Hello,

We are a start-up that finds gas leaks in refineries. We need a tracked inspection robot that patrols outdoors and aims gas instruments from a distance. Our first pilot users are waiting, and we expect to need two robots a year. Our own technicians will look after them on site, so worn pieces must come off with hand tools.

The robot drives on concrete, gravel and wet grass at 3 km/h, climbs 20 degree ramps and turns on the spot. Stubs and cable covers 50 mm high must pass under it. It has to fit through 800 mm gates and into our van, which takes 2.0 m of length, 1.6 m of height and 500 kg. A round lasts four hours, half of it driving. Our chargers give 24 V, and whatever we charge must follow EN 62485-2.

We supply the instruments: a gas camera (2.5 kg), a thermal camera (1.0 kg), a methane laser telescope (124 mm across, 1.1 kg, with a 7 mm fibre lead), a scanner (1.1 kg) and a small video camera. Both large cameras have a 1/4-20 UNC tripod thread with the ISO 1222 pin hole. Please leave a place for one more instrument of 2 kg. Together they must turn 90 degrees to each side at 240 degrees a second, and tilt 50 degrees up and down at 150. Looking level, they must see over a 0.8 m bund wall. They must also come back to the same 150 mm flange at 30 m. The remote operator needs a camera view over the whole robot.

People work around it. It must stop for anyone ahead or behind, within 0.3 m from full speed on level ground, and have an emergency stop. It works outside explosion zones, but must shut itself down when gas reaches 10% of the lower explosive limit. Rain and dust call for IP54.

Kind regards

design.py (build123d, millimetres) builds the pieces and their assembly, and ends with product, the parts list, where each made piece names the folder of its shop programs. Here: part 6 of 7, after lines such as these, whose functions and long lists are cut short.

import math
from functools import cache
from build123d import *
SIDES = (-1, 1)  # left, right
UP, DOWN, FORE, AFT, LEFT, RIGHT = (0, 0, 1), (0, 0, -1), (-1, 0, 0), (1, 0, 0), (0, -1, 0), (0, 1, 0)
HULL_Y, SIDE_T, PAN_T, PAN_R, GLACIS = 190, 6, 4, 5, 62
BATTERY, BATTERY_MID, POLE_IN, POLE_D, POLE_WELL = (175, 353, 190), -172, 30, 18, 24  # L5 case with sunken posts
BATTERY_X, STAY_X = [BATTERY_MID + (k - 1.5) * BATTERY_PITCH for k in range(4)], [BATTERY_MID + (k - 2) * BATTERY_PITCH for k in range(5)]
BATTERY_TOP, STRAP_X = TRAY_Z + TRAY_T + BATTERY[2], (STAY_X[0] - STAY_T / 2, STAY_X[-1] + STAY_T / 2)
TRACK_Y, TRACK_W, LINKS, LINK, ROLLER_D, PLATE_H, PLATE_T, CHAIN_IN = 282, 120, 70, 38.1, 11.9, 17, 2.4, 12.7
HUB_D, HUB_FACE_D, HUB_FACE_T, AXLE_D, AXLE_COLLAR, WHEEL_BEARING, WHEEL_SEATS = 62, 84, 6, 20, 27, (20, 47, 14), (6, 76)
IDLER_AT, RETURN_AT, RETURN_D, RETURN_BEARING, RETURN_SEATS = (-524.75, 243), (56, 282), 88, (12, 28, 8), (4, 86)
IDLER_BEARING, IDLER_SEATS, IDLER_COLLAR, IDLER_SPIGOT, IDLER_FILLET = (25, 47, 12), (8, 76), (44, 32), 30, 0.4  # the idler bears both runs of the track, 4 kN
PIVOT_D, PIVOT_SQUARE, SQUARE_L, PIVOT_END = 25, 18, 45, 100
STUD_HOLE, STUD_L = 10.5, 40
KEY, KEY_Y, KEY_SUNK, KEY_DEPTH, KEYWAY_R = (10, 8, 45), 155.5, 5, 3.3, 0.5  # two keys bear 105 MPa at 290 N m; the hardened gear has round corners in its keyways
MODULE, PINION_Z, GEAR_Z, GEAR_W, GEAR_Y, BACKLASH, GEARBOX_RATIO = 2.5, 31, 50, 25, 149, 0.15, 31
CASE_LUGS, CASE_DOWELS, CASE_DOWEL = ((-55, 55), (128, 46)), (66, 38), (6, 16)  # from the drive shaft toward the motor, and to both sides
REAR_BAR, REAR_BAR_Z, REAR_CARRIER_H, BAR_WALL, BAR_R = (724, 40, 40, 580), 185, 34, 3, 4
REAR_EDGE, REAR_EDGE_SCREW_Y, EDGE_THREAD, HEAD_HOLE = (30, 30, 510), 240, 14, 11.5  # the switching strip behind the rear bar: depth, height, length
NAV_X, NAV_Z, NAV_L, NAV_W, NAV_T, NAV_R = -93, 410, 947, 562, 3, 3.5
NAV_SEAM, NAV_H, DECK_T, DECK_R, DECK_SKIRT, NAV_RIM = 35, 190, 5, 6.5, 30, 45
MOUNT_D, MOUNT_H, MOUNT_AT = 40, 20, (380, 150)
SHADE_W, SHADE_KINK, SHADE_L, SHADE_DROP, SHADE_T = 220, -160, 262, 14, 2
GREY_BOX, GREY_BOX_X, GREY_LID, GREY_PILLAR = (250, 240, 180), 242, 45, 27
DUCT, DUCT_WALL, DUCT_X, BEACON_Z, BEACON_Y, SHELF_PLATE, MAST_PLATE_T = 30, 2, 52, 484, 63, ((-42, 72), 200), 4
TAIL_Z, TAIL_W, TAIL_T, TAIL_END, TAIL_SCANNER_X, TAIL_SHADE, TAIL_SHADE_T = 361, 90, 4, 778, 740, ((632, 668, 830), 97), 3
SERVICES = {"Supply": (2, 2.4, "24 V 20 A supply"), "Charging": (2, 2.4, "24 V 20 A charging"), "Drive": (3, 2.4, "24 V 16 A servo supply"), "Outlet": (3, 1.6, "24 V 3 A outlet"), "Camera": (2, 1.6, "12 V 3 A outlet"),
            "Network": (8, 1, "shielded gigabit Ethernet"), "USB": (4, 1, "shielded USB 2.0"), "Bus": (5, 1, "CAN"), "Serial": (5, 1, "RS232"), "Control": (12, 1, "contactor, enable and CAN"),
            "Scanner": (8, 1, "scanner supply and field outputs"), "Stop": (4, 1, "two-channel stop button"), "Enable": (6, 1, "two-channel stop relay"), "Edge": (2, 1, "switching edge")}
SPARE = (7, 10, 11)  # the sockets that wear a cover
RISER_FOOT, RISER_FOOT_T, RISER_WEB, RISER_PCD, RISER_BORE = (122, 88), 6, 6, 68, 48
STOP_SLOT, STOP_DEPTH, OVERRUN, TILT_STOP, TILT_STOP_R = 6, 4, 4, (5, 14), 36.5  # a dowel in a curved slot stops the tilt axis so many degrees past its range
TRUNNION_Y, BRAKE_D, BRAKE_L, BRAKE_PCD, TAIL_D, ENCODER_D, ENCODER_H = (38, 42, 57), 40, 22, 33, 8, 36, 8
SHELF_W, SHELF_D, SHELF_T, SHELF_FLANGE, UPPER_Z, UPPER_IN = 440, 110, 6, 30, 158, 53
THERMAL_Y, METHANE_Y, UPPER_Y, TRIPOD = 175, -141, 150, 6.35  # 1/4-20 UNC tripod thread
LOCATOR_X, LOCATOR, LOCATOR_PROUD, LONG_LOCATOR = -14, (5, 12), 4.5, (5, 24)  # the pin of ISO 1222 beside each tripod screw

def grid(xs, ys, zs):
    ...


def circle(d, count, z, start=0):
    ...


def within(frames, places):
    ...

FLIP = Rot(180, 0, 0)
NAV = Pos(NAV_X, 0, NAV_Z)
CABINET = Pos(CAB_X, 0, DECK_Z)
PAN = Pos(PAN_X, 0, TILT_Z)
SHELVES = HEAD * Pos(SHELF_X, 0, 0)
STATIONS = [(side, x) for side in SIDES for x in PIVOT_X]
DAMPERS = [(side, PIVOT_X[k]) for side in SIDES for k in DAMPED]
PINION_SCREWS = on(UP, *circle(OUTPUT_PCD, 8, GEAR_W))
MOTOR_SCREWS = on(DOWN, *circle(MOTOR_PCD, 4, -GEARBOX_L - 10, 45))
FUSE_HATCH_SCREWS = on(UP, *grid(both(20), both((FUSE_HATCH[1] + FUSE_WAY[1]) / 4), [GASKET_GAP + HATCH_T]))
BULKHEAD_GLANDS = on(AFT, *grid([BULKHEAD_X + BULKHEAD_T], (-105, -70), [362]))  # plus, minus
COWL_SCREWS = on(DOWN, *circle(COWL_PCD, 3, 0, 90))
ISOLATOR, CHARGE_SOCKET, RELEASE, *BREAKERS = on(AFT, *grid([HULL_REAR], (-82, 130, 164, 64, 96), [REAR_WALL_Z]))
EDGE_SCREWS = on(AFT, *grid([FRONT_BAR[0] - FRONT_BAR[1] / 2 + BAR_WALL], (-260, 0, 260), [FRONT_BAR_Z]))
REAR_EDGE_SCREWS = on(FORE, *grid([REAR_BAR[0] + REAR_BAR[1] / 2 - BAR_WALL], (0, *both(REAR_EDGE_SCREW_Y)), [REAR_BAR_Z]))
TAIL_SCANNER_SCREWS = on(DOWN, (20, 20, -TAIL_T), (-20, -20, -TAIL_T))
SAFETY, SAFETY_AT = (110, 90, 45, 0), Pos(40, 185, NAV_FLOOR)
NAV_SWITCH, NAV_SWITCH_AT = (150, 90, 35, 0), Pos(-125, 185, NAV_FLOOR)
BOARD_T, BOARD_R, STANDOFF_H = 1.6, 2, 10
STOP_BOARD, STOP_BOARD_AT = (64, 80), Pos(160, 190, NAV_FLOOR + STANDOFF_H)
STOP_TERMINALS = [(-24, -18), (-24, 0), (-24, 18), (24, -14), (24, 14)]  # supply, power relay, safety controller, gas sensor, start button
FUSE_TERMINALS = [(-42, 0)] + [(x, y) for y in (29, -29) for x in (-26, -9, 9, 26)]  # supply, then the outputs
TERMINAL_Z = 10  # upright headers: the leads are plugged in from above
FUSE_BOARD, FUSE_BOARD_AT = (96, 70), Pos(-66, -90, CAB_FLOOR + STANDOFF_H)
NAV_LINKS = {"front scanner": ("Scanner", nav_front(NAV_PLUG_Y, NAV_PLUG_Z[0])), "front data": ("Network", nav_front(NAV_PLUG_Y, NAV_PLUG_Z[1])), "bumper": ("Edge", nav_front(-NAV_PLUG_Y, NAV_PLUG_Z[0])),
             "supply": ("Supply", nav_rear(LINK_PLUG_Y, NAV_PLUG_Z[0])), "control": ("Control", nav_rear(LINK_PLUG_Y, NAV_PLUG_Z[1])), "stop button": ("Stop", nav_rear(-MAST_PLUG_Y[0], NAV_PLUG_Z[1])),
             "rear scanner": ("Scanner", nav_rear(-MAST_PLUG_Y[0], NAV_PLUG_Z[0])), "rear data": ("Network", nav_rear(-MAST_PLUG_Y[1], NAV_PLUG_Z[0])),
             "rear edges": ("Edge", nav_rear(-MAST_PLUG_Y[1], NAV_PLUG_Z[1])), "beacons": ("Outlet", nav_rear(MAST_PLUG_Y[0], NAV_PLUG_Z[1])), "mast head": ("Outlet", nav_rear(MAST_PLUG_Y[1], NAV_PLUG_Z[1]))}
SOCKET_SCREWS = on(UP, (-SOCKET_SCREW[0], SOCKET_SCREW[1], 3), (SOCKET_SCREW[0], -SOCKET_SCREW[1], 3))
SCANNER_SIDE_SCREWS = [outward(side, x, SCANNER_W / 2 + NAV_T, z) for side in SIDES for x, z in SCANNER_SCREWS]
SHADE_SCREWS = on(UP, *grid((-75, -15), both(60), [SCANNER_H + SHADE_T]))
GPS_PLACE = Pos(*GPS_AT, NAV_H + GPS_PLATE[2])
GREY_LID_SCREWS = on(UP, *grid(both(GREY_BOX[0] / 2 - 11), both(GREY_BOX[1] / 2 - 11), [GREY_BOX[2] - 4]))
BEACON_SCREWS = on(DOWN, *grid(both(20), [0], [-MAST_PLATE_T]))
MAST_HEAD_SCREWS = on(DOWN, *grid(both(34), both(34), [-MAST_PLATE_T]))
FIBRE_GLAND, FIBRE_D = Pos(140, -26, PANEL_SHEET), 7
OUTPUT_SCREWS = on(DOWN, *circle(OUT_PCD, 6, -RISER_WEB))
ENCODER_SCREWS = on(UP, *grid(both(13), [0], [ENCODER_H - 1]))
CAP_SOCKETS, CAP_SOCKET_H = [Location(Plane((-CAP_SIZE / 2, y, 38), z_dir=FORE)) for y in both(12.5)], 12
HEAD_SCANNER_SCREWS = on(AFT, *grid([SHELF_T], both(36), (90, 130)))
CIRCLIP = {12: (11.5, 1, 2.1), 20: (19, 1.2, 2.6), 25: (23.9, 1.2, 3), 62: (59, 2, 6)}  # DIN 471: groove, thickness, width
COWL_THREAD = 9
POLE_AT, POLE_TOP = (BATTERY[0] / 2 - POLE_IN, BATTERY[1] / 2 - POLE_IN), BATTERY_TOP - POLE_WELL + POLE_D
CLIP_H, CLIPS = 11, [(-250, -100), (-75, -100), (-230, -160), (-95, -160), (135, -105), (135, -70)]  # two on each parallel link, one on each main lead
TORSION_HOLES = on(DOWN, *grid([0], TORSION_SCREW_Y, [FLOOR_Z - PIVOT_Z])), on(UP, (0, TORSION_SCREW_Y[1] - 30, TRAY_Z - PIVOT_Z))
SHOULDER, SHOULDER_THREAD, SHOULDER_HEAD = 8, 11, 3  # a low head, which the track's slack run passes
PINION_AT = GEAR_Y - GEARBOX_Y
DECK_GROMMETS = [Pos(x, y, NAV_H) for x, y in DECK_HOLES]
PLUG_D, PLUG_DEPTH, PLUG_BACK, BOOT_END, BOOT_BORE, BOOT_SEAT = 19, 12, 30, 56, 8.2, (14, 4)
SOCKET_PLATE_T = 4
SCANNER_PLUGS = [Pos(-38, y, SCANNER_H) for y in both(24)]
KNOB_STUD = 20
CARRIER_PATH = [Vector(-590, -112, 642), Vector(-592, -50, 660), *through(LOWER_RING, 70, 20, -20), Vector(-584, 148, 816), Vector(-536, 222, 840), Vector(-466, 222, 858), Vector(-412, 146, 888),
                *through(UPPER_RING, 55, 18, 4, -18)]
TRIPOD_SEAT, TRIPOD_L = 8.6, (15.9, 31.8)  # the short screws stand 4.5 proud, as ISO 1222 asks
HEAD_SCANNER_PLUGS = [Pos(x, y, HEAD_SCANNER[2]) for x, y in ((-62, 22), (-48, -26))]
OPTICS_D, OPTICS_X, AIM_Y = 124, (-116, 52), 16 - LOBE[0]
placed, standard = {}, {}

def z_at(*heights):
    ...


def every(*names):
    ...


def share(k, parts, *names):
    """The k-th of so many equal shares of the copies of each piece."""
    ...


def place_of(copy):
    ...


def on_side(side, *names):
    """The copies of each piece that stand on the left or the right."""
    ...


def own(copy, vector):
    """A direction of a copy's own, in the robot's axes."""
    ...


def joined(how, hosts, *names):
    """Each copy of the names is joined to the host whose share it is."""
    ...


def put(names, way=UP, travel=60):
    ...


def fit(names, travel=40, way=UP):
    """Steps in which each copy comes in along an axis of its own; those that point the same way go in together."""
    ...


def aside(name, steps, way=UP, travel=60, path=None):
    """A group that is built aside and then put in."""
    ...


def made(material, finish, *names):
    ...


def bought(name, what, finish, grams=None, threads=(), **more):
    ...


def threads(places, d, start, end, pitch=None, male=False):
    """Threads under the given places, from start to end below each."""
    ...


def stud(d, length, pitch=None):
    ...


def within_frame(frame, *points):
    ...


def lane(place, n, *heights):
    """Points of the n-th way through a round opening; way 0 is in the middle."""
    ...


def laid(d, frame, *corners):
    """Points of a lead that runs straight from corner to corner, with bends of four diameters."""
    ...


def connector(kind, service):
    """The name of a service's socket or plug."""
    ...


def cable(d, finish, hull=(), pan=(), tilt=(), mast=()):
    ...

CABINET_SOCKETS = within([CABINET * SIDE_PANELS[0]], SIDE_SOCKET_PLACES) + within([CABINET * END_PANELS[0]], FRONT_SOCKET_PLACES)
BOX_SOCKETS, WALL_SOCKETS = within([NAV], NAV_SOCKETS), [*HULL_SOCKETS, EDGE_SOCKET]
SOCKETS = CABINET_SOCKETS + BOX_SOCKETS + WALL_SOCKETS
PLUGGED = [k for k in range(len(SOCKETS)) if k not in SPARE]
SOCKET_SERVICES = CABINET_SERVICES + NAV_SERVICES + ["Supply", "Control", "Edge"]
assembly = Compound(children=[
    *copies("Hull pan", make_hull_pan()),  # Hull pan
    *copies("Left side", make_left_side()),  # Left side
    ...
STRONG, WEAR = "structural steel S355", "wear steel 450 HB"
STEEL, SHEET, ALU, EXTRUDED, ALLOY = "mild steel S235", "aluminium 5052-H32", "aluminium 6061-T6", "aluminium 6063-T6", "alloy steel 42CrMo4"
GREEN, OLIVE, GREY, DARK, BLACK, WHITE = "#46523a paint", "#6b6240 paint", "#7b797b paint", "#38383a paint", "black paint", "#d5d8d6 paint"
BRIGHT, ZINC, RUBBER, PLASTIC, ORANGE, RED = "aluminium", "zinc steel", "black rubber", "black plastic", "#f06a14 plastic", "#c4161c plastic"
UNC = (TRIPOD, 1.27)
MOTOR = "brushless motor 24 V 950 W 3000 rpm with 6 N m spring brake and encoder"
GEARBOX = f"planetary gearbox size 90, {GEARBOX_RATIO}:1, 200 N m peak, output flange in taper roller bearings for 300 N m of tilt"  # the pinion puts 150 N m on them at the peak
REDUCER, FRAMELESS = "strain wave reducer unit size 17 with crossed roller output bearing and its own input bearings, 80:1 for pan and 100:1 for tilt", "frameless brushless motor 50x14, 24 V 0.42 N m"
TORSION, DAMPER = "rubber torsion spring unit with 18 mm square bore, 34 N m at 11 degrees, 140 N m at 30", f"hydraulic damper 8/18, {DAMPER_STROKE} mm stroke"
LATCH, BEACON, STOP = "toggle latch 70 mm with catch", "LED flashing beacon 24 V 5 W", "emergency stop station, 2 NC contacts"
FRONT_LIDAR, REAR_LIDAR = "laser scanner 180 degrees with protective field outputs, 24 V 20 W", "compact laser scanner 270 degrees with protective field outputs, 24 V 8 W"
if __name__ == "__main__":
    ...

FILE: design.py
    HEAD_LIDAR = "laser scanner 270 degrees, 24 V 10 W"
    THERMAL_CAMERA, GAS_CAMERA, GREY_CASE = "thermal camera 320x240, powered over Ethernet, 8 W", "gas imaging camera with cooled detector, 12 V 9 W", "polycarbonate enclosure 250x240x180 IP66"
    ENCODER, HOLDING_BRAKE = "absolute multi-turn magnetic kit encoder 36 mm, 5 V", "spring-applied brake 40 mm, 24 V 5 W 0.5 N m"
    MAIN_SWITCH, DECK_GROMMET = "battery isolator 24 V 250 A with key", "membrane grommet for 7 leads, 28 mm hole, 5 mm sheet"
    LEFT_RIGHT, AXES = ("left", "right"), ("pan", "tilt")
    ARM_COPIES = [every(kind)[sum((at in DAMPERS) == (station in DAMPERS) for at in STATIONS[:k])] for k, station in enumerate(STATIONS) for kind in ["Lever arm" if station in DAMPERS else "Wheel arm"]]
    RAILS = [["Floor rail-1", "Top rail-1", "Front lid rail-1"], ["Floor rail-2", "Rear top rail-1", "Rear lid rail-1"]]  # front, rear
    LONG_RAILS = [every("Side rail")[:2], every("Handle rail"), every("Side rail")[2:]]
    CUBES = [every(name) for name in ("Floor corner", "Top corner", "Lid corner")]
    WHEEL_RINGS = list(zip(every("Wheel bearing inner", "Idler bearing inner"), every("Wheel bearing outer", "Idler bearing outer")))
    ROLLER_RINGS = list(zip(every("Roller bearing inner"), every("Roller bearing outer")))
    IN_CABINET, IN_BOX = len(CABINET_SOCKETS), len(CABINET_SOCKETS + BOX_SOCKETS)
    SOCKET_COPIES = [f"{connector('socket', service)}-{SOCKET_SERVICES[:k + 1].count(service)}" for k, service in enumerate(SOCKET_SERVICES)]
    PLUG_COPIES = [f"{connector('plug', SOCKET_SERVICES[k])}-{[SOCKET_SERVICES[n] for n in PLUGGED if n <= k].count(SOCKET_SERVICES[k])}" for k in PLUGGED]
    IN_LID = len(FUSE_HATCH_SCREWS)

    def station(k):
        """Arm, wheel and spring of one road wheel."""
        side, x = STATIONS[k]
        out = (0, side, 0)
        return (aside(f"arm {k + 1}", put([ARM_COPIES[k]]) + put(share(k, 8, "Pivot shaft"), out, 120) + put(share(k, 8, "Wheel axle"), out), out, 130)
                + put(share(k, 8, "Pivot circlip"), (0, -side, 0), 55) + [{"put": share(k, 8, "Torsion housing", "Torsion core"), "path": [(0, -46 * side, 0), (0, 0, 300)]}])

    def wheel(k, count, name, hub, rings):
        """A wheel or roller gets its bearings, and goes on its axle."""
        first = share(k, count, name)
        out = own(first[0], UP)
        steps = put(first) + (fit(share(k, count, hub), 110) + fit(share(k, count, "Hub circlip"), 30, DOWN) if hub else []) + fit(rings[2 * k], 30, DOWN) + fit(rings[2 * k + 1], 40)
        return aside(f"{name.lower()} {k + 1}", steps, out, 120)

    def track_drive(k):
        """Motor, gearbox and gear case are joined on the bench and lowered into the hull. The shaft's housing then centres them, and the drive wheel goes on last."""
        def of(*names):
            return share(k, 2, *names)

        side, name = SIDES[k], LEFT_RIGHT[k]
        out, inward = (0, side, 0), (0, -side, 0)
        rings = list(zip(of("Drive bearing inner"), of("Drive bearing outer")))
        motor = (put(of("Gearbox case", "Gearbox shaft", "Gearbox sun")) + put(of("Motor bracket"), out) + fit(of("Gearbox screw")) + put(of("Pinion"), out) + fit(of("Pinion screw")) + put(of("Drive gear"), out)
                 + fit(of("Case dowel")) + put(of("Case cover"), out) + put(of("Motor case", "Motor rotor"), inward) + fit(of("Motor screw"), 22))
        housing = (put(of("Shaft housing")) + put(rings[0], inward) + put(of("Bearing spacer"), out, 80) + put(rings[1], out) + put(of("Shaft seal"), out) + put(of("Drive shaft"), out, 140)
                   + [{"put": [key], "path": [own(key, (KEY_SUNK + 1, 0, 0)), (0, -60 * side, 0)]} for key in of("Gear key")])
        return (aside(f"{name} motor", motor, path=[(0, -3 * side, 0), (0, 0, 150), (-4, 0, 0), (0, 0, 150)]) + aside(f"{name} shaft", housing, out, 80) + fit(of("Housing screw")) + fit(of("Bracket screw"))
                + [{"put": of(piece), "path": [(0, -40 * side, 0), (-80, 0, 80), (0, 0, 180)]} for piece in ("End washer", "Shaft screw")]
                + aside(f"{name} hub", put(of("Drive hub")) + put(of("Sprocket ring"), out) + fit(of("Ring screw")), out, 100)
                + put(of("Clamp ring"), out) + fit(of("Flange screw"), 60) + put(of("Drive cover"), out) + fit(of("Cover screw")))

    def track(k):
        """The shoes are bolted to the chain on the bench. The track is then laid round the wheels, and closed with its connecting link."""
        def of(name):
            return share(k, 2, name)

        name, steps = f"{LEFT_RIGHT[k]} track", put(of("Track chain")) + fit(of("Track shoe"), 32) + fit(of("Track pad"), 10) + fit(of("Shoe screw"), 26) + fit(of("Shoe nut"), 40)
        return [{"group": name, "steps": steps}, {"put": ["@" + name], "in_place": "wound"}]

    def under_rim(names, way):
        """Each copy is lowered into the navigation box, taken under its rim, and fitted along an axis of its own."""
        return [{"put": [copy], "path": [own(copy, Vector(way) * 60), (0.2 * (NAV_X - at.X), -0.2 * at.Y, 0), (0, 0, 160)]} for copy in names for at in [place_of(copy).position]]

    def end_frame(k):
        """The front or rear frame of the cabinet, with its panel."""
        def bar(level):
            left, right = CUBES[level][2 * k:2 * k + 2]
            return put([RAILS[k][level]]) + put([left], LEFT) + put([right], RIGHT)

        panel = put(every(("Front panel", "Rear panel")[k])) + fit(share(k, 2, "End seal"), 10)
        return bar(0) + put(share(k, 2, "Cabinet post")) + aside(f"end panel {k + 1}", panel, UP, 130) + aside(f"top bar {k + 1}", bar(1))

    def cartridge(k):
        """Motor and reducer of the pan or tilt axis."""
        def of(*names):
            return share(k, 2, *names)

        up = own(of("Joint housing")[0], UP)
        rotor = put(every(("Pan rotor shaft", "Tilt rotor shaft")[k])) + put(of("Magnet rotor"), up) + put(of("Rotor bearing inner", "Rotor bearing outer"), up)
        return put(of("Joint housing")) + fit(of("Reducer case", "Reducer output", "Wave generator"), 60, DOWN) + put(of("Stator", "Windings"), up) + aside(f"{AXES[k]} rotor", rotor, up)

    def encoder(k):
        return fit(share(k, 2, "Encoder magnet")) + fit(share(k, 2, "Encoder")) + fit(share(k, 2, "Encoder screw"))

    def instrument(k, name, steps, screw, pin=None):
        """An instrument gets its adapter, and is screwed to its shelf."""
        adapter = every("Adapter")[k]
        seat = aside(f"adapter {k + 1}", put([adapter]) + fit([pin], 12), own(adapter, DOWN), 30) if pin else fit([adapter], 30, DOWN)
        return aside(name, steps + seat + fit([screw]), own(adapter, UP), 20) + fit(share(k, 4, "Adapter screw"), 20)

    CHASSIS_STEPS = (
        put(every("Hull pan")) + fit(every("Bumper nut", "Tail nut")) + aside("bulkhead", put(every("Bulkhead")) + put(every("Panel ledge"), AFT) + fit(every("Panel nut")), UP, 300)
        + [step for side, name in zip(SIDES, ("Left side", "Right side"))
           for step in aside(name.lower(), put(every(name)) + fit(on_side(side, "Slide stud"), 45, DOWN) + put(on_side(side, "Stop pin", "Damper pin", "Side rib"), (0, side, 0)), (0, side, 0))]
        + put(every("Hull rim")) + put(share(0, 2, "Battery vent"), UP, 300) + fit(share(0, 2, "Vent screw"))
        + fit(every("Pivot boss"), 20, DOWN) + fit(every("Boss screw")) + fit(every("Pivot bush")[::2], 20) + fit(every("Pivot seal"), 25) + fit(every("Pivot bush")[1::2], 20)
        + [step for k in range(8) for step in station(k)] + fit(every("Torsion screw")) + fit(every("Bump stop"))
        + [step for k in range(4) for step in fit(share(k, 4, "Damper tube", "Damper rod"))] + fit(every("Shoulder screw"), 50)
        + [step for k, side in enumerate(SIDES) for step in aside(f"slide {k + 1}", put(share(k, 2, "Idler slide")) + put(share(k, 2, "Idler axle"), (0, side, 0)), (0, side, 0))]
        + fit(every("Slide washer")) + fit(every("Slide nut"))
        + [step for k, side in enumerate(SIDES) for step in aside(f"tensioner {k + 1}", put(share(k, 2, "Tension block")) + fit(share(k, 2, "Tension nut")) + fit(share(k, 2, "Tension screw"), 90), (0, side, 0))]
        + fit(every("Block screw")) + track_drive(0) + track_drive(1)
        + aside("battery tray", put(every("Battery tray")) + put(every("Battery post")) + fit(every("Battery post screw")), UP, 220) + fit(every("Tray screw")) + fit(every("Roller axle")) + fit(every("Roller screw"))
        + [step for k in range(10) for step in wheel(k, 10, "Wheel", "Wheel hub", WHEEL_RINGS)] + [step for k in range(2) for step in wheel(k, 2, "Return roller", None, ROLLER_RINGS)]
        + fit(every("Wheel circlip", "Idler circlip", "Roller circlip")) + fit(every("Wheel cap", "Roller cap"))
        + aside("front bumper", put(every("Front carrier")) + put(every("Front bar"), FORE) + put(every("Bumper strut")) + [step for side in SIDES for step in put(on_side(side, "Strut gusset"), (0, -side, 0))]
                + fit(every("Front bar plug")) + put(every("Safety edge"), FORE) + fit(every("Edge screw")), FORE, 220)
        + aside("rear bumper", put(every("Rear carrier")) + put(every("Rear bar"), AFT) + fit(every("Rear bar plug")), AFT) + fit(every("Bumper screw", "Strut screw", "Gusset screw"))
        + put(every("Rear edge"), AFT) + fit(every("Rear edge screw"), 55) + fit(every("Reflector"), 20) + track(0) + track(1)
        + put(every("Power panel"), UP, 130) + fit(every("Panel screw")) + put(every("Motor controller", "Contactor", "Main fuse", "Branch fuse"), UP, 130) + fit(every("Power unit screw"))

        + [{"put": every("Gland")[2:], "path": [(35, 0, 0), (0, 0, 60)]}] + fit(SOCKET_COPIES[IN_BOX:] + every("Vent plug", "Charging socket", "Release switch")) + fit(every("Isolator", "Breaker"), 40, DOWN)
        + fit(every("Gland nut")[2:4], 14) + fit(every("Button nut")[2:] + every("Isolator nut", "Neck nut", "Charging socket screw", "Wall socket screw")) + fit(every("Isolator key"))
        + put(every("Battery"), UP, 210) + put(every("String fuse", "Cable clip"))
        + aside("battery strap", put(every("Battery strap")) + fit(every("Battery pad"), 20)) + fit(every("Strap screw"), 20) + put(every("Hull limiter")) + put(every("Hull gasket"))
        + aside("lid", put(every("Hull lid")) + put(share(0, 2, "Rubber mount") + share(1, 2, "Battery vent")) + fit(share(0, 2, "Mount screw") + share(1, 2, "Vent screw")))
        + aside("rear lid", put(every("Rear lid")) + fit(every("Hatch nut")[:IN_LID]) + put(share(1, 2, "Rubber mount")) + fit(share(1, 2, "Mount screw"))) + fit(every("Lid screw"))
        + put(every("Tail bracket"), AFT) + fit(every("Tail screw")) + put(every("Rear scanner", "Rear scanner top")) + fit(every("Rear scanner screw"))
        + put(every("Tail shade")) + fit(every("Tail shade screw")) + put(every("Lip edge"), AFT, 20))
    MAST_STEPS = (
        aside("mast", put(every("Mast foot")) + put(every("Mast tube", "Cable duct")) + put(every("Beacon shelf"), UP, 110) + fit(every("Mast boss"))) + fit(every("Mast foot screw", "Duct grommet", "Shelf grommet"))
        + put(every("Beacon base", "Beacon dome")) + fit(every("Beacon screw")) + fit(every("Stop box", "Stop button")) + fit(every("Stop box screw"), 50)
        + aside("pole", put(every("Mast pole")) + put(every("Mast top")) + put(every("Mast head")) + fit(every("Mast head screw"))
                + put(every("Tail camera")) + fit(every("Tail camera screw")), UP, 160) + fit(every("Mast stop screw", "Star knob")))
    NAV_STEPS = (
        put(every("Mount washer")) + aside("nav tray", put(every("Nav tray")) + fit(every("Latch nut"))) + fit(every("Nav tray screw")) + put(every("Nav seal"))
        + aside("nav box", put(every("Nav box")) + fit(every("Rim nut", "Catch nut", "Fork nut") + every("Hatch nut")[IN_LID:]) + aside("nav floor", put(every("Nav floor")) + fit(every("Nav unit nut")), DOWN)
                + fit(every("Box handle", "Latch catch", "Push button")) + under_rim(every("Handle strip"), DOWN) + under_rim(every("Box handle screw") + every("Button nut")[:2], UP)
                + fit(SOCKET_COPIES[IN_CABINET:IN_BOX]) + under_rim(every("Socket plate")[IN_CABINET:], DOWN) + fit(every("Socket screw")[2 * IN_CABINET:])
                + put(every("Nav computer", "GPS receiver", "Nav switch", "Converter", "Safety controller", "Power relay"), UP, 150) + fit(every("Nav unit screw") + share(0, 2, "Standoff"))
                + put(every("Stop board"), UP, 140) + fit(share(0, 2, "Board screw"))
                + fit([copy for k, copy in enumerate(every("Latch screw")) if k % 4 > 1]) + put(every("Scanner fork"), FORE) + fit(every("Fork screw")), UP, 100)
        + [{"put": pair, "path": [(0, 0, 6), own(pair[0], (0, 0, 22))]} for pair in zip(every("Latch"), every("Latch grip"))] + fit([copy for k, copy in enumerate(every("Latch screw")) if k % 4 < 2], 12)
        + aside("deck", put(every("Deck")) + fit(every("Front deck grommet", "Rear deck grommet", "Deck nut")) + put(every("Frame post", "Wind post")) + fit(every("Post foot screw"))) + fit(every("Deck screw"))
        + put(every("Front scanner", "Scanner window"), FORE) + fit(every("Scanner screw")) + put(every("Sun shade")) + fit(every("Shade screw"))
        + aside("GPS foot", put(every("GPS plate")) + put(every("Antenna post")) + fit(every("Antenna post screw"))) + fit(every("GPS plate screw"))
        + aside("equipment box", put(every("Equipment box")) + fit(every("Gland")[:2]) + fit(every("Gland nut")[:2])) + put(every("Data logger"), UP, 140) + fit(every("Equipment box screw")) + put(every("Equipment lid")) + fit(every("Equipment lid screw"), 55)
        + aside("frame top", put(every("Frame top")) + put(every("Dome antenna")) + fit(every("Dome screw"))) + fit(every("Post top screw"))
        + put(every("Radio", "Inertial sensor", "Gas safety sensor")) + fit(every("Deck unit screw")) + put(every("Wind sensor", "GPS antenna")))
    CABINET_STEPS = (
        aside("cabinet", end_frame(0) + put(LONG_RAILS[0] + LONG_RAILS[1], AFT)
              + [step for k, name in enumerate(("Socket panel", "Side panel")) for step in aside(name.lower(), put(every(name)) + fit(share(k, 2, "Side seal"), 10), AFT, 280)]
              + aside("rear frame", end_frame(1), AFT) + fit(every("Cabinet handle")) + fit(every("Cabinet handle screw"), 50) + put(every("Cabinet floor"), DOWN) + fit(every("Floor screw"))
              + fit(SOCKET_COPIES[:IN_CABINET] + every("Front cover")) + fit(every("Socket plate")[:IN_CABINET], 40, DOWN) + fit(every("Socket screw")[:2 * IN_CABINET]) + fit(["Fibre gland-1"]) + fit(["Gland nut-5"]))
        + fit(every("Cabinet screw"))
        + put(every("Inspection computer", "Detector electronics", "Network switch", "USB hub", "Stop relay"), UP, 180) + fit(every("Cabinet unit screw"), 12)
        + fit(share(1, 2, "Standoff")) + put(every("Fuse board"), UP, 170) + fit(share(1, 2, "Board screw")) + put(every("Cabinet limiter")) + put(every("Cabinet gasket"))
        + aside("lid frame", put([RAILS[0][2]]) + put(CUBES[2][:1], LEFT) + put(CUBES[2][1:2], RIGHT) + put(LONG_RAILS[2], AFT)
                + aside("lid bar", put([RAILS[1][2]]) + put(CUBES[2][2:3], LEFT) + put(CUBES[2][3:], RIGHT), AFT)))
    HEAD_UP, HEAD_FORE = own("Lower shelf-1", UP), own("Lower shelf-1", FORE)
    HEAD_STEPS = (
        aside("pan-tilt unit", put(every("Pan block")) + put(every("Trunnion"), RIGHT) + aside("tilt cartridge", cartridge(1), LEFT, 120) + fit(every("Reducer screw"), 55) + put(every("Dust ring"), LEFT)
              + aside("pan cartridge", cartridge(0) + put(every("Encoder plate")) + encoder(0), DOWN) + put(every("Pan skirt"), DOWN) + fit(every("Skirt screw"), 80)
              + fit(every("Brake", "Brake disc")) + fit(every("Brake screw")) + encoder(1) + put(every("Block cover"), FORE) + fit(every("Block cover screw"))
              + aside("riser", put(every("Riser")) + put(every("Pan seal"), UP, 25) + put(every("Pan buffer"), UP, 20), DOWN) + fit(share(0, 2, "Output screw"), 60) + aside("riser foot", put(every("Riser foot")) + fit(every("Lid nut")), DOWN)
              + fit(every("Riser screw")) + put(every("Cabinet lid"), DOWN) + fit(every("Riser foot screw")))
        + fit(every("Cabinet lid screw"), 50) + put(every("Lid plate"), UP, 10) + fit(every("Lid catch", "Lower clamp")) + fit(every("Lid catch screw", "Lower clamp screw"), 14)
        + aside("drive cheek", put(every("Drive cheek")) + put(every("Tilt stop pin"), RIGHT), LEFT) + fit(share(1, 2, "Output screw"))
        + aside("bearing cheek", put(every("Bearing cheek")) + put(every("Yoke bearing inner", "Yoke bearing outer"), RIGHT), RIGHT) + put(every("Yoke bridge"), HEAD_UP) + fit(every("Bridge screw"))
        + aside("connection cap", put(every("Connection cap")) + put(every("Servo drive"), LEFT) + fit(every("Servo screw"), 60) + fit(every("Upper clamp", "M12 socket")) + fit(every("Upper clamp screw"), 11), RIGHT)
        + fit(every("Cap screw"), 65)
        + put(every("Lower shelf"), HEAD_UP) + fit(every("Shelf screw")) + put(every("Video camera"), HEAD_UP) + fit(every("Video screw")) + fit(every("M12 plug")[-2:])
        + instrument(0, "thermal camera", put(every("Thermal camera", "Thermal lens")), "Tripod screw-1", "Camera pin-1")
        + instrument(1, "methane head", put(every("Methane top")) + fit(every("Methane optics"), 90, DOWN) + aside("saddle", put(every("Methane saddle")) + fit(every("Saddle dowel")), HEAD_UP)
                     + fit(every("Methane bottom"), 90, DOWN) + put(every("Window seal"), HEAD_FORE) + put(every("Methane window", "Aiming laser"), HEAD_FORE) + put(every("Methane bezel"), HEAD_FORE)
                     + aside("methane cap", put(every("Methane cap")) + fit(["Fibre gland-2"]) + fit(["Gland nut-6"]), own("Methane cap-1", AFT), 50) + fit(every("Methane screw", "Methane side screw")), "Long tripod screw-1")
        + aside("scanner", put(every("Back plate")) + put(every("Head scanner", "Head scanner cap", "Head scanner hood"), HEAD_FORE) + fit(every("Head scanner screw")), HEAD_UP)
        + aside("right shelf", put(every("Right shelf")) + instrument(2, "gas camera", put(every("Gas camera", "Gas camera lens")), "Tripod screw-2", "Camera pin-2"), HEAD_UP, 100)
        + aside("left shelf", put(every("Left shelf")) + put(["Adapter-4"], HEAD_UP) + fit(share(3, 4, "Adapter screw")), HEAD_UP, 100) + fit(every("Back screw"))
        + [{"put": every("Cable chain"), "in_place": "threaded"}] + fit(every("M12 plug")[:-2]) + fit(PLUG_COPIES, 20) + fit(every("Plug boot"), 12)
        + fit(every("Socket cover"), 12))
    HATCH_STEPS = (  # last, when the leads behind them are plugged in
        fit(every("Hatch limiter"), 10) + fit(every("Fuse hatch gasket", "Nav hatch gasket"), 10) + fit(every("Fuse hatch", "Nav hatch"), 20) + fit(every("Hatch screw"), 20))

    def nav(d, finish, *corners, before=(), after=()):
        """A lead in the navigation box."""
        return cable(d, finish, [*before, *laid(d, NAV, *corners), *after])

    def cab(*points):
        return within_frame(CABINET, *points)

    def head(*points):
        return within_frame(SHELVES, *points)

    def onto(unit, size, x, y, z):
        """The last corners of a lead that comes down from the height z on a terminal in a unit's top."""
        at = (unit * Pos(x, y, size[2])).position
        return (at.X, at.Y, z), tuple(at)

    def stop_terminal(k, z):
        return onto(STOP_BOARD_AT, (*STOP_BOARD, TERMINAL_Z), *STOP_TERMINALS[k], z)

    def safety(x, y, z):
        return onto(SAFETY_AT, SAFETY, x, y, z)

    def switch(x, y, z):
        return onto(NAV_SWITCH_AT, NAV_SWITCH, x, y, z)

    def inside(name, reach=55):
        """The first corners of a lead from the back of one of the navigation box's sockets."""
        return [tuple(p) for p in lane(NAV_LINKS[name][1], 0, -22, -reach)]

    def under_deck(k, n, z):
        """The first corners of a lead that comes down through a grommet."""
        return [tuple(p) for p in lane(DECK_GROMMETS[k], n, -10, z - NAV_H)]

    def fuse_terminal(k):
        x, y = FUSE_TERMINALS[k]
        return within_frame(CABINET * FUSE_BOARD_AT, (x, y, TERMINAL_Z), (x, y, 20), (x, y, 45))

    def breaker(k, up):
        return within_frame(Pos(BREAKERS[k].position), (-56, 0, up), (-PAN_T - 28, 0, up))

    def plug(k):
        return lane(SOCKETS[k], 0, PLUG_BACK - BOOT_SEAT[1], 42, BOOT_END, 72)

    def socket(k):
        return lane(SOCKETS[k], 0, -40, -22)

    def link(name):
        """The number of one of the navigation box's sockets."""
        return IN_CABINET + list(NAV_LINKS).index(name)

    def clipped(k):
        x, y = CLIPS[k]
        return grid((x - 15, x, x + 15), [y], [BATTERY_TOP + CLIP_H / 2])

    def pole(k):
        """Plus and minus of the two strings lie on the left."""
        return BATTERY_X[k] + (-1) ** k * POLE_AT[0], -POLE_AT[1], POLE_TOP

    def to_bulkhead(k):
        y = BULKHEAD_GLANDS[k].position.Y
        return clipped(4 + k) + [(168, y, 378.8), (184, y, 378.8), (196, y, 376.1), (206, y, 370.3), (216, y, 364.7)] + lane(BULKHEAD_GLANDS[k], 0, -8, 4, 16, 27)

    def into_deck(k, n):
        return lane(NAV * DECK_GROMMETS[k], n, 22, 8, -2)

    def to_head(d, finish, n, start, end):
        """A lead that runs through the cable carrier."""
        guide = Edge.make_spline(CARRIER_PATH)
        x, y, _ = circle(20 if n else 0, 8, 0)[n - 1]
        run = [(guide.location_at(k / 20, frame_method=FrameMethod.CORRECTED) * Pos(x, y, 0)).position for k in range(21)]
        return cable(d, finish, start + run[:12], run[12:16], run[16:] + end)

    def to_servo(d, finish, shift, way, start, r):
        """A lead from the pan block to the servo drive. In the cap it makes half a turn round the tilt axis, which winds and unwinds as the head tilts."""
        turn = [(radius * math.cos(a), y, radius * math.sin(a)) for k, (radius, y) in enumerate([(r, 60 + 3.5 * n) for n in range(8)] + [(17, 89), (12, 93), (11, 97)]) for a in [math.radians(start + 26 * min(k, 9))]]
        return cable(d, finish, pan=within_frame(PAN * shift, *way, *turn[:4]), tilt=within_frame(PAN * shift, *turn[4:]))

    def round_corner(k, x, z):
        """From a plug in the cabinet's side round its front corner, to the mouth of the carrier."""
        at = SOCKETS[k].position
        return plug(k) + [(at.X - 10, -315, at.Z - 4), (at.X - 42, -318, (at.Z + z) / 2), (x + 25, -285, z), (x, -225, z - 15), (-590, -160, 632)]

    POWER, LEAD, TEAL, PALE = "#b01818 plastic", "black rubber", "#12909a plastic", "#d8d8d8 plastic"
    PHASES = circle(1.4, 3, 0)  # a motor's three wires, side by side
    COIL = within_frame(NAV * GPS_PLACE, *[Vector(42 + k, 0, 30 - 0.9 * k).rotate(Axis.Z, -45 * k) for k in range(1, 23)])  # the antenna's spare lead lies round its post
    FRONT_PLUGS, HEAD_PLUGS, CAP_PLUG = (placed["M12 plug"][k:k + 2] for k in (0, 2, 4))

    product = {
        "name": "RoboGasInspector tracked gas leak inspection robot",
        "yearly": 2,
        "pieces": {
            **made(STEEL, GREEN, "Hull pan", "Bulkhead", "Panel ledge", "Side rib", "Hull rim", "Bumper strut", "Strut gusset"),
            **made(STRONG, GREEN, "Left side", "Right side", "Stop pin", "Damper pin", "Front carrier", "Front bar", "Rear carrier", "Rear bar", "Idler slide", "Idler axle", "Tail bracket"),
            **made(STRONG, DARK, "Wheel arm", "Lever arm", "Wheel axle", "Pivot shaft"),
            **made(STRONG, ZINC, "Roller axle", "Track shoe", "Clamp ring", "Battery strap"),
            **made(STRONG, BLACK, "Tail shade"),
            **made(STEEL, ZINC, "Tension block", "End washer", "Bearing spacer"),
            **made(WEAR, "blackened steel", "Sprocket ring"),
            **made(ALLOY, "blackened steel", "Drive shaft", "Drive gear", "Pinion"),
            **made(SHEET, GREEN, "Hull lid", "Rear lid", "Fuse hatch", "Nav tray", "Nav box", "Nav floor", "Nav hatch", "Deck", "Frame top", "GPS plate"),
            **made(SHEET, WHITE, "Scanner fork", "Sun shade"),
            **made(SHEET, BLACK, "Methane bezel"),
            **made(SHEET, BRIGHT, "Handle strip", "Battery tray", "Power panel", "Cabinet floor", "Cabinet lid", "Lid plate", "Socket panel", "Side panel", "Front panel", "Front cover", "Rear panel", "Riser foot", "Back plate"),
            **made(SHEET, OLIVE, "Block cover"),
            **made(ALU, BRIGHT, "Pivot boss", "Shaft housing", "Motor bracket", "Case cover", "Wind post", "Antenna post", "Riser", "Pan skirt", "Encoder plate", "Trunnion", "Battery post", "Methane saddle"),
            **made(ALU, GREY, "Drive hub", "Drive cover"),
            **made(ALU, DARK, "Wheel hub"),
            **made(ALU, GREEN, "Frame post"),
            **made(ALU, BLACK, "Mast foot", "Mast tube", "Mast boss", "Cable duct", "Beacon shelf", "Mast pole", "Mast top", "Box handle", "Cabinet handle", "Adapter"),
            **made(ALU, OLIVE, "Pan block", "Joint housing", "Drive cheek", "Bearing cheek", "Yoke bridge", "Connection cap"),
            **made(EXTRUDED, BRIGHT, "Floor rail", "Side rail", "Top rail", "Rear top rail", "Handle rail", "Front lid rail", "Rear lid rail", "Cabinet post", "Lower shelf", "Left shelf", "Right shelf"),
            **made("stainless steel 303", "stainless steel", "Pan rotor shaft", "Tilt rotor shaft"),
            **made("brass C360", "brass", "Dust ring"),
            **made("acetal (POM)", "#7b797b plastic", "Wheel", "Return roller"),
            **made("PA12", PLASTIC, "Methane top", "Methane bottom", "Methane cap"),
            **made("rubber EPDM", RUBBER, "Hull gasket", "Cabinet gasket", "Fuse hatch gasket", "Nav hatch gasket"),
            **made("rubber NBR", RUBBER, "Pan buffer"),
            **made("rubber NR", "#343434 plastic", "Track pad"),
            **made("FR4", "green", "Stop board", "Fuse board"),
            **standard,
            **bought("Tension nut", "ISO4032 M8", ZINC),
            **bought("Slide stud", f"press-in stud M10x{STUD_L} with ribbed neck, class 8.8", ZINC, threads=threads(z_at(STUD_L), 10, 0, STUD_L - SIDE_T, male=True)),
            **bought("Slide nut", "ISO7040 M10", ZINC),
            **bought("Shoe nut", "ISO7040 M5", ZINC),
            **bought("Socket plate", "D-series fixing plate with two M3 threads", ZINC, 8, threads(SOCKET_SCREWS, 3, 3, 3 + SOCKET_PLATE_T)),
            **bought("Hull limiter", "spacer ring 5.3x8x2", ZINC),
            **bought("Hatch limiter", "spacer ring 5.3x8x2", ZINC),
            **bought("Cabinet limiter", "spacer ring 6.4x10x2", ZINC),
            **bought("Pivot seal", "ORING 25x1.8", RUBBER, material="rubber NBR"),
            **bought("Wheel cap", "sealing end cap 47x10, NBR on steel", "#38383a plastic", 14, material="rubber NBR"),
            **bought("Roller cap", "ribbed plug 28 with a 36 mm head", "#38383a plastic", material="TPU"),
            **bought("Slide washer", "ISO7089 M10", ZINC),
            **bought("Pan seal", "ORING 72x2.5", RUBBER, material="rubber NBR"),
            **{name: {"bought": f"ISO2338 {d}x{length}", "finish": "steel"} for name, (d, length) in (("Case dowel", CASE_DOWEL), ("Tilt stop pin", TILT_STOP), ("Camera pin", LOCATOR), ("Saddle dowel", LONG_LOCATOR))},
            **bought("Front deck grommet", DECK_GROMMET, RUBBER, material="rubber EPDM"),
            **bought("Rear deck grommet", DECK_GROMMET, RUBBER, material="rubber EPDM"),
            **bought("Duct grommet", "open grommet, 18 mm hole, 2 mm sheet", RUBBER, material="rubber EPDM"),
            **bought("Shelf grommet", "open grommet, 20 mm hole, 4 mm sheet", RUBBER, material="rubber EPDM"),
            **bought("Standoff", "hexagon standoff M3x10, male and female", "brass", threads=stud(3, 4) + threads(z_at(STANDOFF_H), 3, 0, 7)),
            **bought("Battery", "lead-gel battery 12 V 85 Ah", "#55585c plastic", 26500),
            **bought("Battery vent", "spray-proof air vent cowl, 100 mm, 15 cm2 clear", PLASTIC, 45, threads(COWL_SCREWS, 4, 0, COWL_THREAD)),
            **bought("Battery pad", "self-adhesive sponge rubber pad 165x50x9, firm", RUBBER, material="foam"),
            **bought("String fuse", "double battery pole clamp with a 125 A fuse, covered", RED, 140),
            **bought("Cable clip", "self-adhesive cable clip 9 mm", PLASTIC, 2),
            **bought("Motor controller", "brushless motor controller 24 V 100 A peak, CAN, with precharge, safe torque off and brake output", BRIGHT, 480),
            **bought("Contactor", "sealed DC contactor 24 V 200 A with mirror contact", PLASTIC, 300),
            **bought("Main fuse", "bolt-down fuse 175 A in its holder", PLASTIC, 70),
            **bought("Branch fuse", "fuse holder with two bolt-down fuses 30 A", PLASTIC, 60),
            **bought("Release switch", "key switch 16 mm with spring return, 24 V 5 A, splash-proof", "nickel", 30, stud(16, 12, 1)),
            **bought("Isolator", MAIN_SWITCH, PLASTIC, 150, threads(z_at(9), 20, 0, 9 + PAN_T, 1.5, True)),
            **bought("Isolator key", MAIN_SWITCH, RED, 10),
            **bought("Isolator nut", "panel nut M20x1.5", "nickel", threads=threads(z_at(6), 20, 0, 6, 1.5)),
            **bought("Breaker", "thermal circuit breaker 20 A, push to reset, splash-proof", PLASTIC, 20, threads(z_at(6), 12, 0, 6 + PAN_T, 1, True)),
            **bought("Vent plug", "membrane vent plug M12x1", PLASTIC, 3, stud(12, 10, 1)),
            **bought("Neck nut", "panel nut M12x1", "nickel", threads=threads(z_at(4), 12, 0, 4, 1)),
            **bought("Reflector", "self-adhesive reflector 64x20", RED, material="acrylic"),
            **bought("Front bar plug", "tube plug 40x20", PLASTIC, material="LDPE"),
            **bought("Rear bar plug", "tube plug 40x40", PLASTIC, material="LDPE"),
            **bought("Safety edge", "switching bumper strip 44x42 on its rail, with 8.2 kOhm end resistor, 24 V", "#85888f plastic", 900, threads(EDGE_SCREWS, 6, BAR_WALL, BAR_WALL + EDGE_THREAD)),
            **bought("Rear edge", "switching bumper strip 30x30 on its rail, with 8.2 kOhm end resistor, 24 V", RUBBER, 380, threads(REAR_EDGE_SCREWS, 6, BAR_WALL, BAR_WALL + EDGE_THREAD)),
            **bought("Lip edge", "clip-on switching strip 32x13 for 3 mm sheet, with a lead at each end, 24 V", RED, 35),
            **bought("Pivot bush", "flanged composite bush 25x28x16.5", "bronze"),
            **bought("Torsion housing", TORSION, BRIGHT, 650, threads(TORSION_HOLES[0], 8, 0, 16) + threads(TORSION_HOLES[1], 4, 0, 9)),
            **bought("Torsion core", TORSION, RUBBER, 260),
            **bought("Bump stop", "rubber sleeve 18x24, 90 Shore A", RUBBER, material="rubber NR"),
            **bought("Damper tube", DAMPER, "#6d6a66 paint", 130),
            **bought("Damper rod", DAMPER, "chrome", 55),
            **bought("Shoulder screw", f"low-head shoulder screw 8 x {SHOULDER}, M6, 12.9", "blackened steel", threads=stud(6, SHOULDER_THREAD)),
            **{f"{kind} circlip": {"bought": f"shaft circlip DIN 471 {d} x {CIRCLIP[d][1]}", "finish": "blackened steel", "material": "spring steel"} for kind, d in (("Pivot", PIVOT_D), ("Wheel", AXLE_D), ("Idler", IDLER_BEARING[0]), ("Hub", HUB_D), ("Roller", RETURN_BEARING[0]))},
            **{f"{kind} bearing {ring}": {"bought": what, "finish": "steel"} for ring in ("inner", "outer")
               for kind, what in (("Wheel", "BEARING 6204"), ("Idler", "BEARING 6005"), ("Roller", "BEARING 6001"), ("Rotor", "BEARING 688"),
                                  ("Drive", "ball bearing 6207-2RS 35x72x17"), ("Yoke", "ball bearing 61812-2RS 60x78x10"))},
            **bought("Shaft seal", "shaft seal 45x72x8 NBR", RUBBER, material="rubber NBR"),
            **bought("Gear key", "parallel key DIN 6885 A 10x8x45", "steel"),
            **bought("Gearbox case", GEARBOX, BLACK, 2500, threads(MOTOR_SCREWS, 6, 10, 22)),
            **bought("Gearbox shaft", GEARBOX, "steel", 900, threads(within(z_at(PINION_AT), PINION_SCREWS), 6, GEAR_W, GEAR_W + 12)),
            **bought("Gearbox sun", GEARBOX, "steel", 200),
            **bought("Motor case", MOTOR, BLACK, 3200),
            **bought("Motor rotor", MOTOR, "steel", 1400),
            **bought("Track chain", f"roller chain C2060 with K1 attachments on both sides of each link, {LINKS} links", "blackened steel", 5300),
            **bought("Rubber mount", "anti-vibration mount 40x20, M8 in both ends", RUBBER, 70, threads([FLIP, Pos(0, 0, MOUNT_H)], 8, 0, 8)),
            **bought("Mount washer", "body washer 8.4x40x2", ZINC),
            **bought("Nav seal", "H-section edge seal, EPDM, endless", RUBBER, material="rubber EPDM"),
            **bought("Nav computer", "fanless industrial computer 24 V 60 W", BRIGHT, 3600),
            **bought("GPS receiver", "satellite receiver 12 V 4 W", BLACK, 700),
            **bought("Nav switch", "gigabit Ethernet switch with power over Ethernet, 24 V 15 W", BLACK, 450),
            **bought("Converter", "DC converter 18-36 V in, 150 W, fused", BRIGHT, 520),
            **bought("Safety controller", "two-channel safety controller PL d with monitored reset and contactor feedback, 24 V 6 W", "#e8c020 plastic", 380),
            **bought("Power relay", "sealed power relay 24 V 40 A", PLASTIC, 70),
            **bought("Latch", LATCH, ZINC, 55),
            **bought("Latch grip", LATCH, RED, 4),
            **bought("Latch catch", "catch plate for a 70 mm toggle latch", ZINC, 16),
            **bought("Push button", "panel push button 16 mm, 24 V 2 A", PLASTIC, 22, stud(16, 12, 1)),
            **bought("Button nut", "panel nut M16x1", "brass", threads=threads(z_at(4), 16, 0, 4, 1)),
            **bought("Front scanner", FRONT_LIDAR, "#d9d6c8 paint", 3600, threads(SCANNER_SIDE_SCREWS, 6, NAV_T, 14) + threads(SHADE_SCREWS, 5, SHADE_T, 11) + threads(SCANNER_PLUGS, 12, 0, 8, 1)),
            **bought("Scanner window", FRONT_LIDAR, PLASTIC, 900),
            **bought("Radio", "wireless LAN bridge with two-channel radio stop and reset receiver, 24 V 6 W", "#c3c8cc plastic", 300),
            **bought("Inertial sensor", "inertial measurement unit 12 V 0.5 W", "#ee3c14 plastic", 60),
            **bought("Gas safety sensor", "flameproof methane transmitter 0-100 % LEL with relay, 24 V 3 W", BLACK, 450),
            **bought("Dome antenna", "wireless LAN dome antenna", "#dfe4ee plastic", 70, threads([FLIP], 6, 0, 14)),
            **bought("Wind sensor", "ultrasonic wind sensor 24 V 1 W", "#e6e8ee plastic", 450, stud(6, 12)),
            **bought("GPS antenna", "satellite antenna 168 mm", "#d8c09a plastic", 480, stud(6, 12)),
            **bought("Equipment box", GREY_CASE, "#c9ced3 plastic", 900, threads(GREY_LID_SCREWS, 5, GREY_LID - 4, GREY_LID + 12)),
            **bought("Equipment lid", GREY_CASE, "#b4b8bb plastic", 420),
            **bought("Data logger", "data logger for wind and weather, powered over Ethernet, 8 W", BRIGHT, 1300),
            **bought("Gland", "cable gland M20x1.5", "#a9adb0 plastic", 12, stud(20, 8, 1.5)),
            **bought("Fibre gland", f"split cable gland M20x1.5 IP67 for a {FIBRE_D} mm lead with its connector on", PLASTIC, 12, stud(20, 8, 1.5)),
            **bought("Gland nut", "gland lock nut M20x1.5", "#a9adb0 plastic", 2, threads(z_at(4), 20, 0, 4, 1.5)),
            **bought("Beacon base", BEACON, PLASTIC, 100, threads(BEACON_SCREWS, 4, MAST_PLATE_T, MAST_PLATE_T + 10)),
            **bought("Beacon dome", BEACON, ORANGE, 40),
            **bought("Stop box", STOP, "#e8c020 plastic", 170),
            **bought("Stop button", STOP, RED, 30),
            **bought("Star knob", "star knob 40, M8x20 stud, DIN 6336", PLASTIC, 30, stud(8, KNOB_STUD)),
            **bought("Mast head", "overview camera with radio link for two cameras and 12 V outlet for the second, 24 V 12 W", BLACK, 1600, threads(MAST_HEAD_SCREWS, 5, MAST_PLATE_T, MAST_PLATE_T + 11)),
            **bought("Tail camera", "splash-proof video camera with 90 degree lens, 12 V 2 W", BLACK, 60),
            **bought("Rear scanner", REAR_LIDAR, PLASTIC, 340, threads(TAIL_SCANNER_SCREWS, 3, TAIL_T, TAIL_T + 7)),
            **bought("Rear scanner top", REAR_LIDAR, ORANGE, 30),
            **bought("Floor corner", "three-way corner connector for 30 mm closed profile", BRIGHT, 90),
            **bought("Top corner", "three-way corner connector for 30 mm closed profile", "#5c636d paint", 90),
            **bought("Lid corner", "two-way corner connector for 30 mm closed profile", "#5c636d paint", 80),
            **bought("Side seal", "panel sealing lip, EPDM, 265x117", RUBBER, material="rubber EPDM"),
            **bought("End seal", "panel sealing lip, EPDM, 400x117", RUBBER, material="rubber EPDM"),
            **{connector(kind, service): {"bought": f"{what} IP65, {poles} poles, coding {code}, for {use}", "finish": "nickel", "grams": grams}
               for code, (service, (poles, _, use)) in enumerate(SERVICES.items(), 1) for kind, what, grams in (("socket", "keyed D-series panel socket", 25), ("plug", "keyed locking cable plug", 35))
               if connector(kind, service) in placed},
            **bought("Plug boot", "bend relief boot for a D-series plug", PLASTIC, 5),
            **bought("Socket cover", "rubber cover for a D-series socket", RUBBER, 4, material="rubber EPDM"),
            **bought("M12 socket", "M12 panel socket IP67 with M16x1.5 thread", "nickel", 18, stud(16, 7, 1.5) + threads(z_at(CAP_SOCKET_H), 12, 0, 8, 1)),
            **bought("M12 plug", "M12 cable plug", PLASTIC, 16, stud(12, 8, 1)),
            **bought("Inspection computer", "compact industrial computer, 8 GB, 24 V 45 W", BRIGHT, 1500),
            **bought("Detector electronics", "methane laser detector electronics, 12 V 15 W", "#d9c64a plastic", 1700),
            **bought("Network switch", "gigabit Ethernet switch with power over Ethernet, 24 V 15 W", BLACK, 190),
            **bought("USB hub", "USB 2.0 hub 5 V 2 W", PLASTIC, 45),
            **bought("Stop relay", "two-channel safety contactor 24 V 20 A, force-guided, with mirror contacts", "#e8c020 plastic", 240),
            **bought("Lid catch", "ribbed joining plate for 30 mm profile", "#5c636d paint", 55),
            **bought("Lower clamp", "mounting clamp for a 42 mm cable chain, slanted", PLASTIC, 60),
            **bought("Upper clamp", "mounting clamp for a 42 mm cable chain", PLASTIC, 50),
            **bought("Cable chain", "flexible segmented cable carrier 42 mm", PLASTIC, 300, material="TPU"),
            **bought("Reducer case", REDUCER, "steel", 520),
            **bought("Reducer output", REDUCER, "steel", 190, threads(OUTPUT_SCREWS, 4, RISER_WEB, RISER_WEB + 8)),
            **bought("Wave generator", REDUCER, "steel", 80),
            **bought("Stator", FRAMELESS, "steel", 85),
            **bought("Windings", FRAMELESS, "copper", 25),
            **bought("Magnet rotor", FRAMELESS, "nickel", 45),
            **bought("Encoder", ENCODER, PLASTIC, 12),
            **bought("Encoder magnet", ENCODER, "nickel", 2),
            **bought("Brake", HOLDING_BRAKE, ZINC, 150, threads(within(z_at(BRAKE_L), ENCODER_SCREWS), 2.5, ENCODER_H - 1, ENCODER_H + 4)),
            **bought("Brake disc", HOLDING_BRAKE, "steel", 14),
            **bought("Servo drive", "two-axis servo drive 24 V 2 x 8 A peak, CAN, with brake output and back-up cell for the encoders", BRIGHT, 55),
            **bought("Tripod screw", "socket screw 1/4-20 UNC x 5/8", "stainless steel", threads=stud(TRIPOD, TRIPOD_L[0], UNC[1])),
            **bought("Long tripod screw", "socket screw 1/4-20 UNC x 1 1/4", "stainless steel", threads=stud(TRIPOD, TRIPOD_L[1], UNC[1])),
            **bought("Thermal camera", THERMAL_CAMERA, "#262e30 paint", 1000, threads([Location()], TRIPOD, 0, 8, UNC[1])),
            **bought("Thermal lens", THERMAL_CAMERA, "#1f4a34 plastic", 15),
            **bought("Gas camera", GAS_CAMERA, "#222326 plastic", 2480, threads([FLIP], TRIPOD, 0, 8, UNC[1])),
            **bought("Gas camera lens", GAS_CAMERA, "#5a2040 plastic", 20),
            **bought("Head scanner", HEAD_LIDAR, "#cfc9a8 paint", 840, threads(HEAD_SCANNER_SCREWS, 5, SHELF_T, SHELF_T + 10)),
            **bought("Head scanner cap", HEAD_LIDAR, PLASTIC, 60, threads(HEAD_SCANNER_PLUGS, 12, 0, 8, 1)),
            **bought("Head scanner hood", HEAD_LIDAR, PLASTIC, 200),
            **bought("Video camera", "USB video camera 5 V 2 W", BLACK, 60),
            **bought("Methane optics", "methane laser detector telescope with fibre cable", BRIGHT, 1100, threads(z_at(OPTICS_D / 2 + 2), TRIPOD, 0, 10, UNC[1])),
            **bought("Methane window", "optical window 116x3", "clear", material="glass"),
            **bought("Window seal", "flat sealing ring 112x116x1", RUBBER, material="rubber EPDM"),
            **bought("Aiming laser", "green aiming laser module 18x30, 5 V", BLACK, 22),
        },
        "bodies": {
            "hull": every("Hull pan"),
            **{f"arm {k + 1}": [ARM_COPIES[k]] + share(k, 8, "Pivot shaft", "Torsion core", "Pivot circlip", "Wheel axle", "Wheel bearing inner", "Wheel circlip")
               + (share(DAMPERS.index(at), 8, "Shoulder screw") if at in DAMPERS else []) for k, at in enumerate(STATIONS)},
            **{f"wheel {k + 1}": share(k, 10, "Wheel", "Wheel hub", "Hub circlip", "Wheel cap") + [outer for _, outer in WHEEL_RINGS[2 * k:2 * k + 2]] for k in range(10)},
            **{f"roller {k + 1}": share(k, 2, "Return roller", "Roller bearing outer", "Roller cap") for k in range(2)},
            **{f"damper {part} {k + 1}": share(k, 4, f"Damper {part}") for k in range(4) for part in ("tube", "rod")},
            **{f"{name} track": share(k, 2, "Drive shaft", "Drive bearing inner", "Bearing spacer", "Gear key", "Drive gear", "End washer", "Shaft screw", "Drive hub", "Clamp ring", "Flange screw", "Sprocket ring",
                                     "Ring screw", "Drive cover", "Cover screw") for k, name in enumerate(LEFT_RIGHT)},
            **{f"{name} pinion": share(k, 2, "Gearbox shaft", "Pinion", "Pinion screw") for k, name in enumerate(LEFT_RIGHT)},
            **{f"{name} rotor": share(k, 2, "Motor rotor", "Gearbox sun") for k, name in enumerate(LEFT_RIGHT)},
            "mast": every("Mast pole", "Mast top", "Mast head", "Mast head screw", "Tail camera", "Tail camera screw"),
            "pan": every("Pan block", "Block cover", "Block cover screw", "Joint housing", "Reducer case", "Reducer screw", "Stator", "Windings", "Encoder plate", "Encoder", "Encoder screw", "Brake", "Brake screw",
                         "Dust ring", "Trunnion", "Yoke bearing inner", "Rotor bearing outer", "Pan skirt", "Skirt screw"),
            "pan rotor": every("Pan rotor shaft") + share(0, 2, "Wave generator", "Magnet rotor", "Rotor bearing inner", "Encoder magnet"),
            "tilt rotor": every("Tilt rotor shaft", "Brake disc") + share(1, 2, "Wave generator", "Magnet rotor", "Rotor bearing inner", "Encoder magnet"),
            "tilt": share(1, 2, "Reducer output", "Output screw") + every("M12 plug")[2:] + ["Fibre gland-2", "Gland nut-6"]
            + every("Yoke bearing outer", "Upper clamp", "Upper clamp screw", *list(placed)[list(placed).index("Drive cheek"):]),
        },

        # Faces that close the hull, the boxes, the methane housing or the pan-tilt unit without a gasket are set in sealant, and the corners of the navigation box and its tray are welded shut after folding. Neither is drawn
        "joins": [
            *[[a + "-1", b + "-1", "weld"] for a, b in (("Left side", "Hull pan"), ("Right side", "Hull pan"), ("Bulkhead", "Hull pan"), ("Bulkhead", "Left side"), ("Bulkhead", "Right side"), ("Hull rim", "Left side"),
                                                        ("Hull rim", "Right side"), ("Hull rim", "Hull pan"), ("Front bar", "Front carrier"), ("Rear bar", "Rear carrier"), ("Mast tube", "Mast foot"),
                                                        ("Cable duct", "Mast foot"), ("Beacon shelf", "Mast tube"), ("Beacon shelf", "Cable duct"), ("Mast top", "Mast pole"), ("Hull rim", "Bulkhead"), ("Panel ledge", "Bulkhead"),
                                                        ("Panel ledge", "Left side"), ("Panel ledge", "Right side"), ("Nav floor", "Nav box"))],
            *[[copy, plate, how] for side, plate in zip(SIDES, every("Left side", "Right side")) for name, how in (("Stop pin", "weld"), ("Damper pin", "weld"), ("Side rib", "weld"), ("Slide stud", "press"))
              for copy in on_side(side, name)],
            *joined("weld", "Front bar", "Bumper strut"), *joined("weld", "Bumper strut", "Strut gusset"), *joined("weld", "Idler slide", "Idler axle"), *joined("weld", "Mast tube", "Mast boss"),
            *[[copy, arm, "weld"] for k, arm in enumerate(ARM_COPIES) for copy in share(k, 8, "Pivot shaft", "Wheel axle")],
            *joined("press", "Hull pan", "Bumper nut", "Tail nut"), *joined("press", "Panel ledge", "Panel nut"), *joined("press", "Nav tray", "Latch nut"), *joined("press", "Nav floor", "Nav unit nut"),
            *[[nut, "Rear lid-1" if k < IN_LID else "Nav box-1", "press"] for k, nut in enumerate(every("Hatch nut"))],
            *joined("press", "Nav box", "Rim nut", "Catch nut", "Fork nut"), *joined("press", "Deck", "Deck nut"), *joined("press", "Riser foot", "Lid nut"),
            *joined("press", "Front bar", "Front bar plug"), *joined("press", "Rear bar", "Rear bar plug"), *joined("press", "Pivot boss", "Pivot bush", "Pivot seal"), *joined("press", "Wheel", "Wheel hub"),
            *[[outer, f"Wheel hub-{k // 2 + 1}", "press"] for k, (_, outer) in enumerate(WHEEL_RINGS)], *joined("press", "Wheel hub", "Wheel cap"), *joined("press", "Return roller", "Roller bearing outer", "Roller cap"),
            *joined("snap", "Pivot shaft", "Pivot circlip"), *joined("snap", "Wheel hub", "Hub circlip"), *joined("snap", "Roller axle", "Roller circlip"),
            *joined("snap", "Wheel axle", "Wheel circlip"), *joined("snap", "Idler axle", "Idler circlip"),
            *joined("press", "Shaft housing", "Drive bearing outer", "Shaft seal"), *joined("press", "Motor bracket", "Case dowel"), *joined("overmould", "Track shoe", "Track pad"), *joined("glue", "Stop pin", "Bump stop"),
            *joined("glue", "Battery strap", "Battery pad"), *[[fuse, battery, "clamp"] for k, fuse in enumerate(every("String fuse")) for battery in share(k, 2, "Battery")],
            *[[clip, battery, "glue"] for clip, (x, _) in zip(every("Cable clip"), CLIPS) for battery, middle in zip(every("Battery"), BATTERY_X) if abs(x - middle) < BATTERY[0] / 2],
            *joined("press", "Motor rotor", "Gearbox sun"),  # the gearbox's own clamping hub grips the motor's shaft
            *[[plug, SOCKET_COPIES[k], "press"] for plug, k in zip(PLUG_COPIES, PLUGGED)],  # each plug latches in its socket
            *[[boot, plug, "press"] for boot, plug in zip(every("Plug boot"), PLUG_COPIES)], *joined("glue", "Hull pan", "Reflector"), *joined("glue", "Cabinet lid", "Lid plate"), *joined("clamp", "Tail shade", "Lip edge"),
            *[[cover, socket, "press"] for cover, socket in zip(every("Socket cover"), [SOCKET_COPIES[k] for k in SPARE] + every("Charging socket"))], *joined("glue", "Front panel", "Front cover"),
            *[[cube, rail, "glue"] for level in range(3) for k, cube in enumerate(CUBES[level]) for rail in (RAILS[k // 2][level], LONG_RAILS[level][k % 2])],
            *joined("glue", "Cabinet post", "Floor corner", "Top corner"),
            *joined("press", "Pan block", "Trunnion"), *joined("glue", "Pan block", "Dust ring"), ["Encoder plate-1", "Joint housing-1", "glue"], *joined("glue", "Joint housing", "Stator"),
            *joined("press", "Bearing cheek", "Yoke bearing outer"), *joined("press", "Trunnion", "Yoke bearing inner"), *joined("glue", "Riser", "Pan buffer"), *joined("press", "Drive cheek", "Tilt stop pin"),
            ["Rotor bearing outer-1", "Encoder plate-1", "glue"], ["Rotor bearing outer-2", "Trunnion-1", "glue"],
            *[[f"{name}-{k + 1}", shaft, how] for k, shaft in enumerate(every("Pan rotor shaft", "Tilt rotor shaft"))
              for name, how in (("Wave generator", "press"), ("Rotor bearing inner", "press"), ("Magnet rotor", "glue"), ("Encoder magnet", "glue"))],
            *[[pin, adapter, "press"] for pin, adapter in zip(every("Camera pin"), every("Adapter")[::2])], *joined("press", "Methane saddle", "Saddle dowel"),
            *joined("glue", "Methane top", "Aiming laser", "Methane saddle"), ["Cable chain-1", "Lower clamp-1", "clamp"], ["Cable chain-1", "Upper clamp-1", "clamp"],
        ],
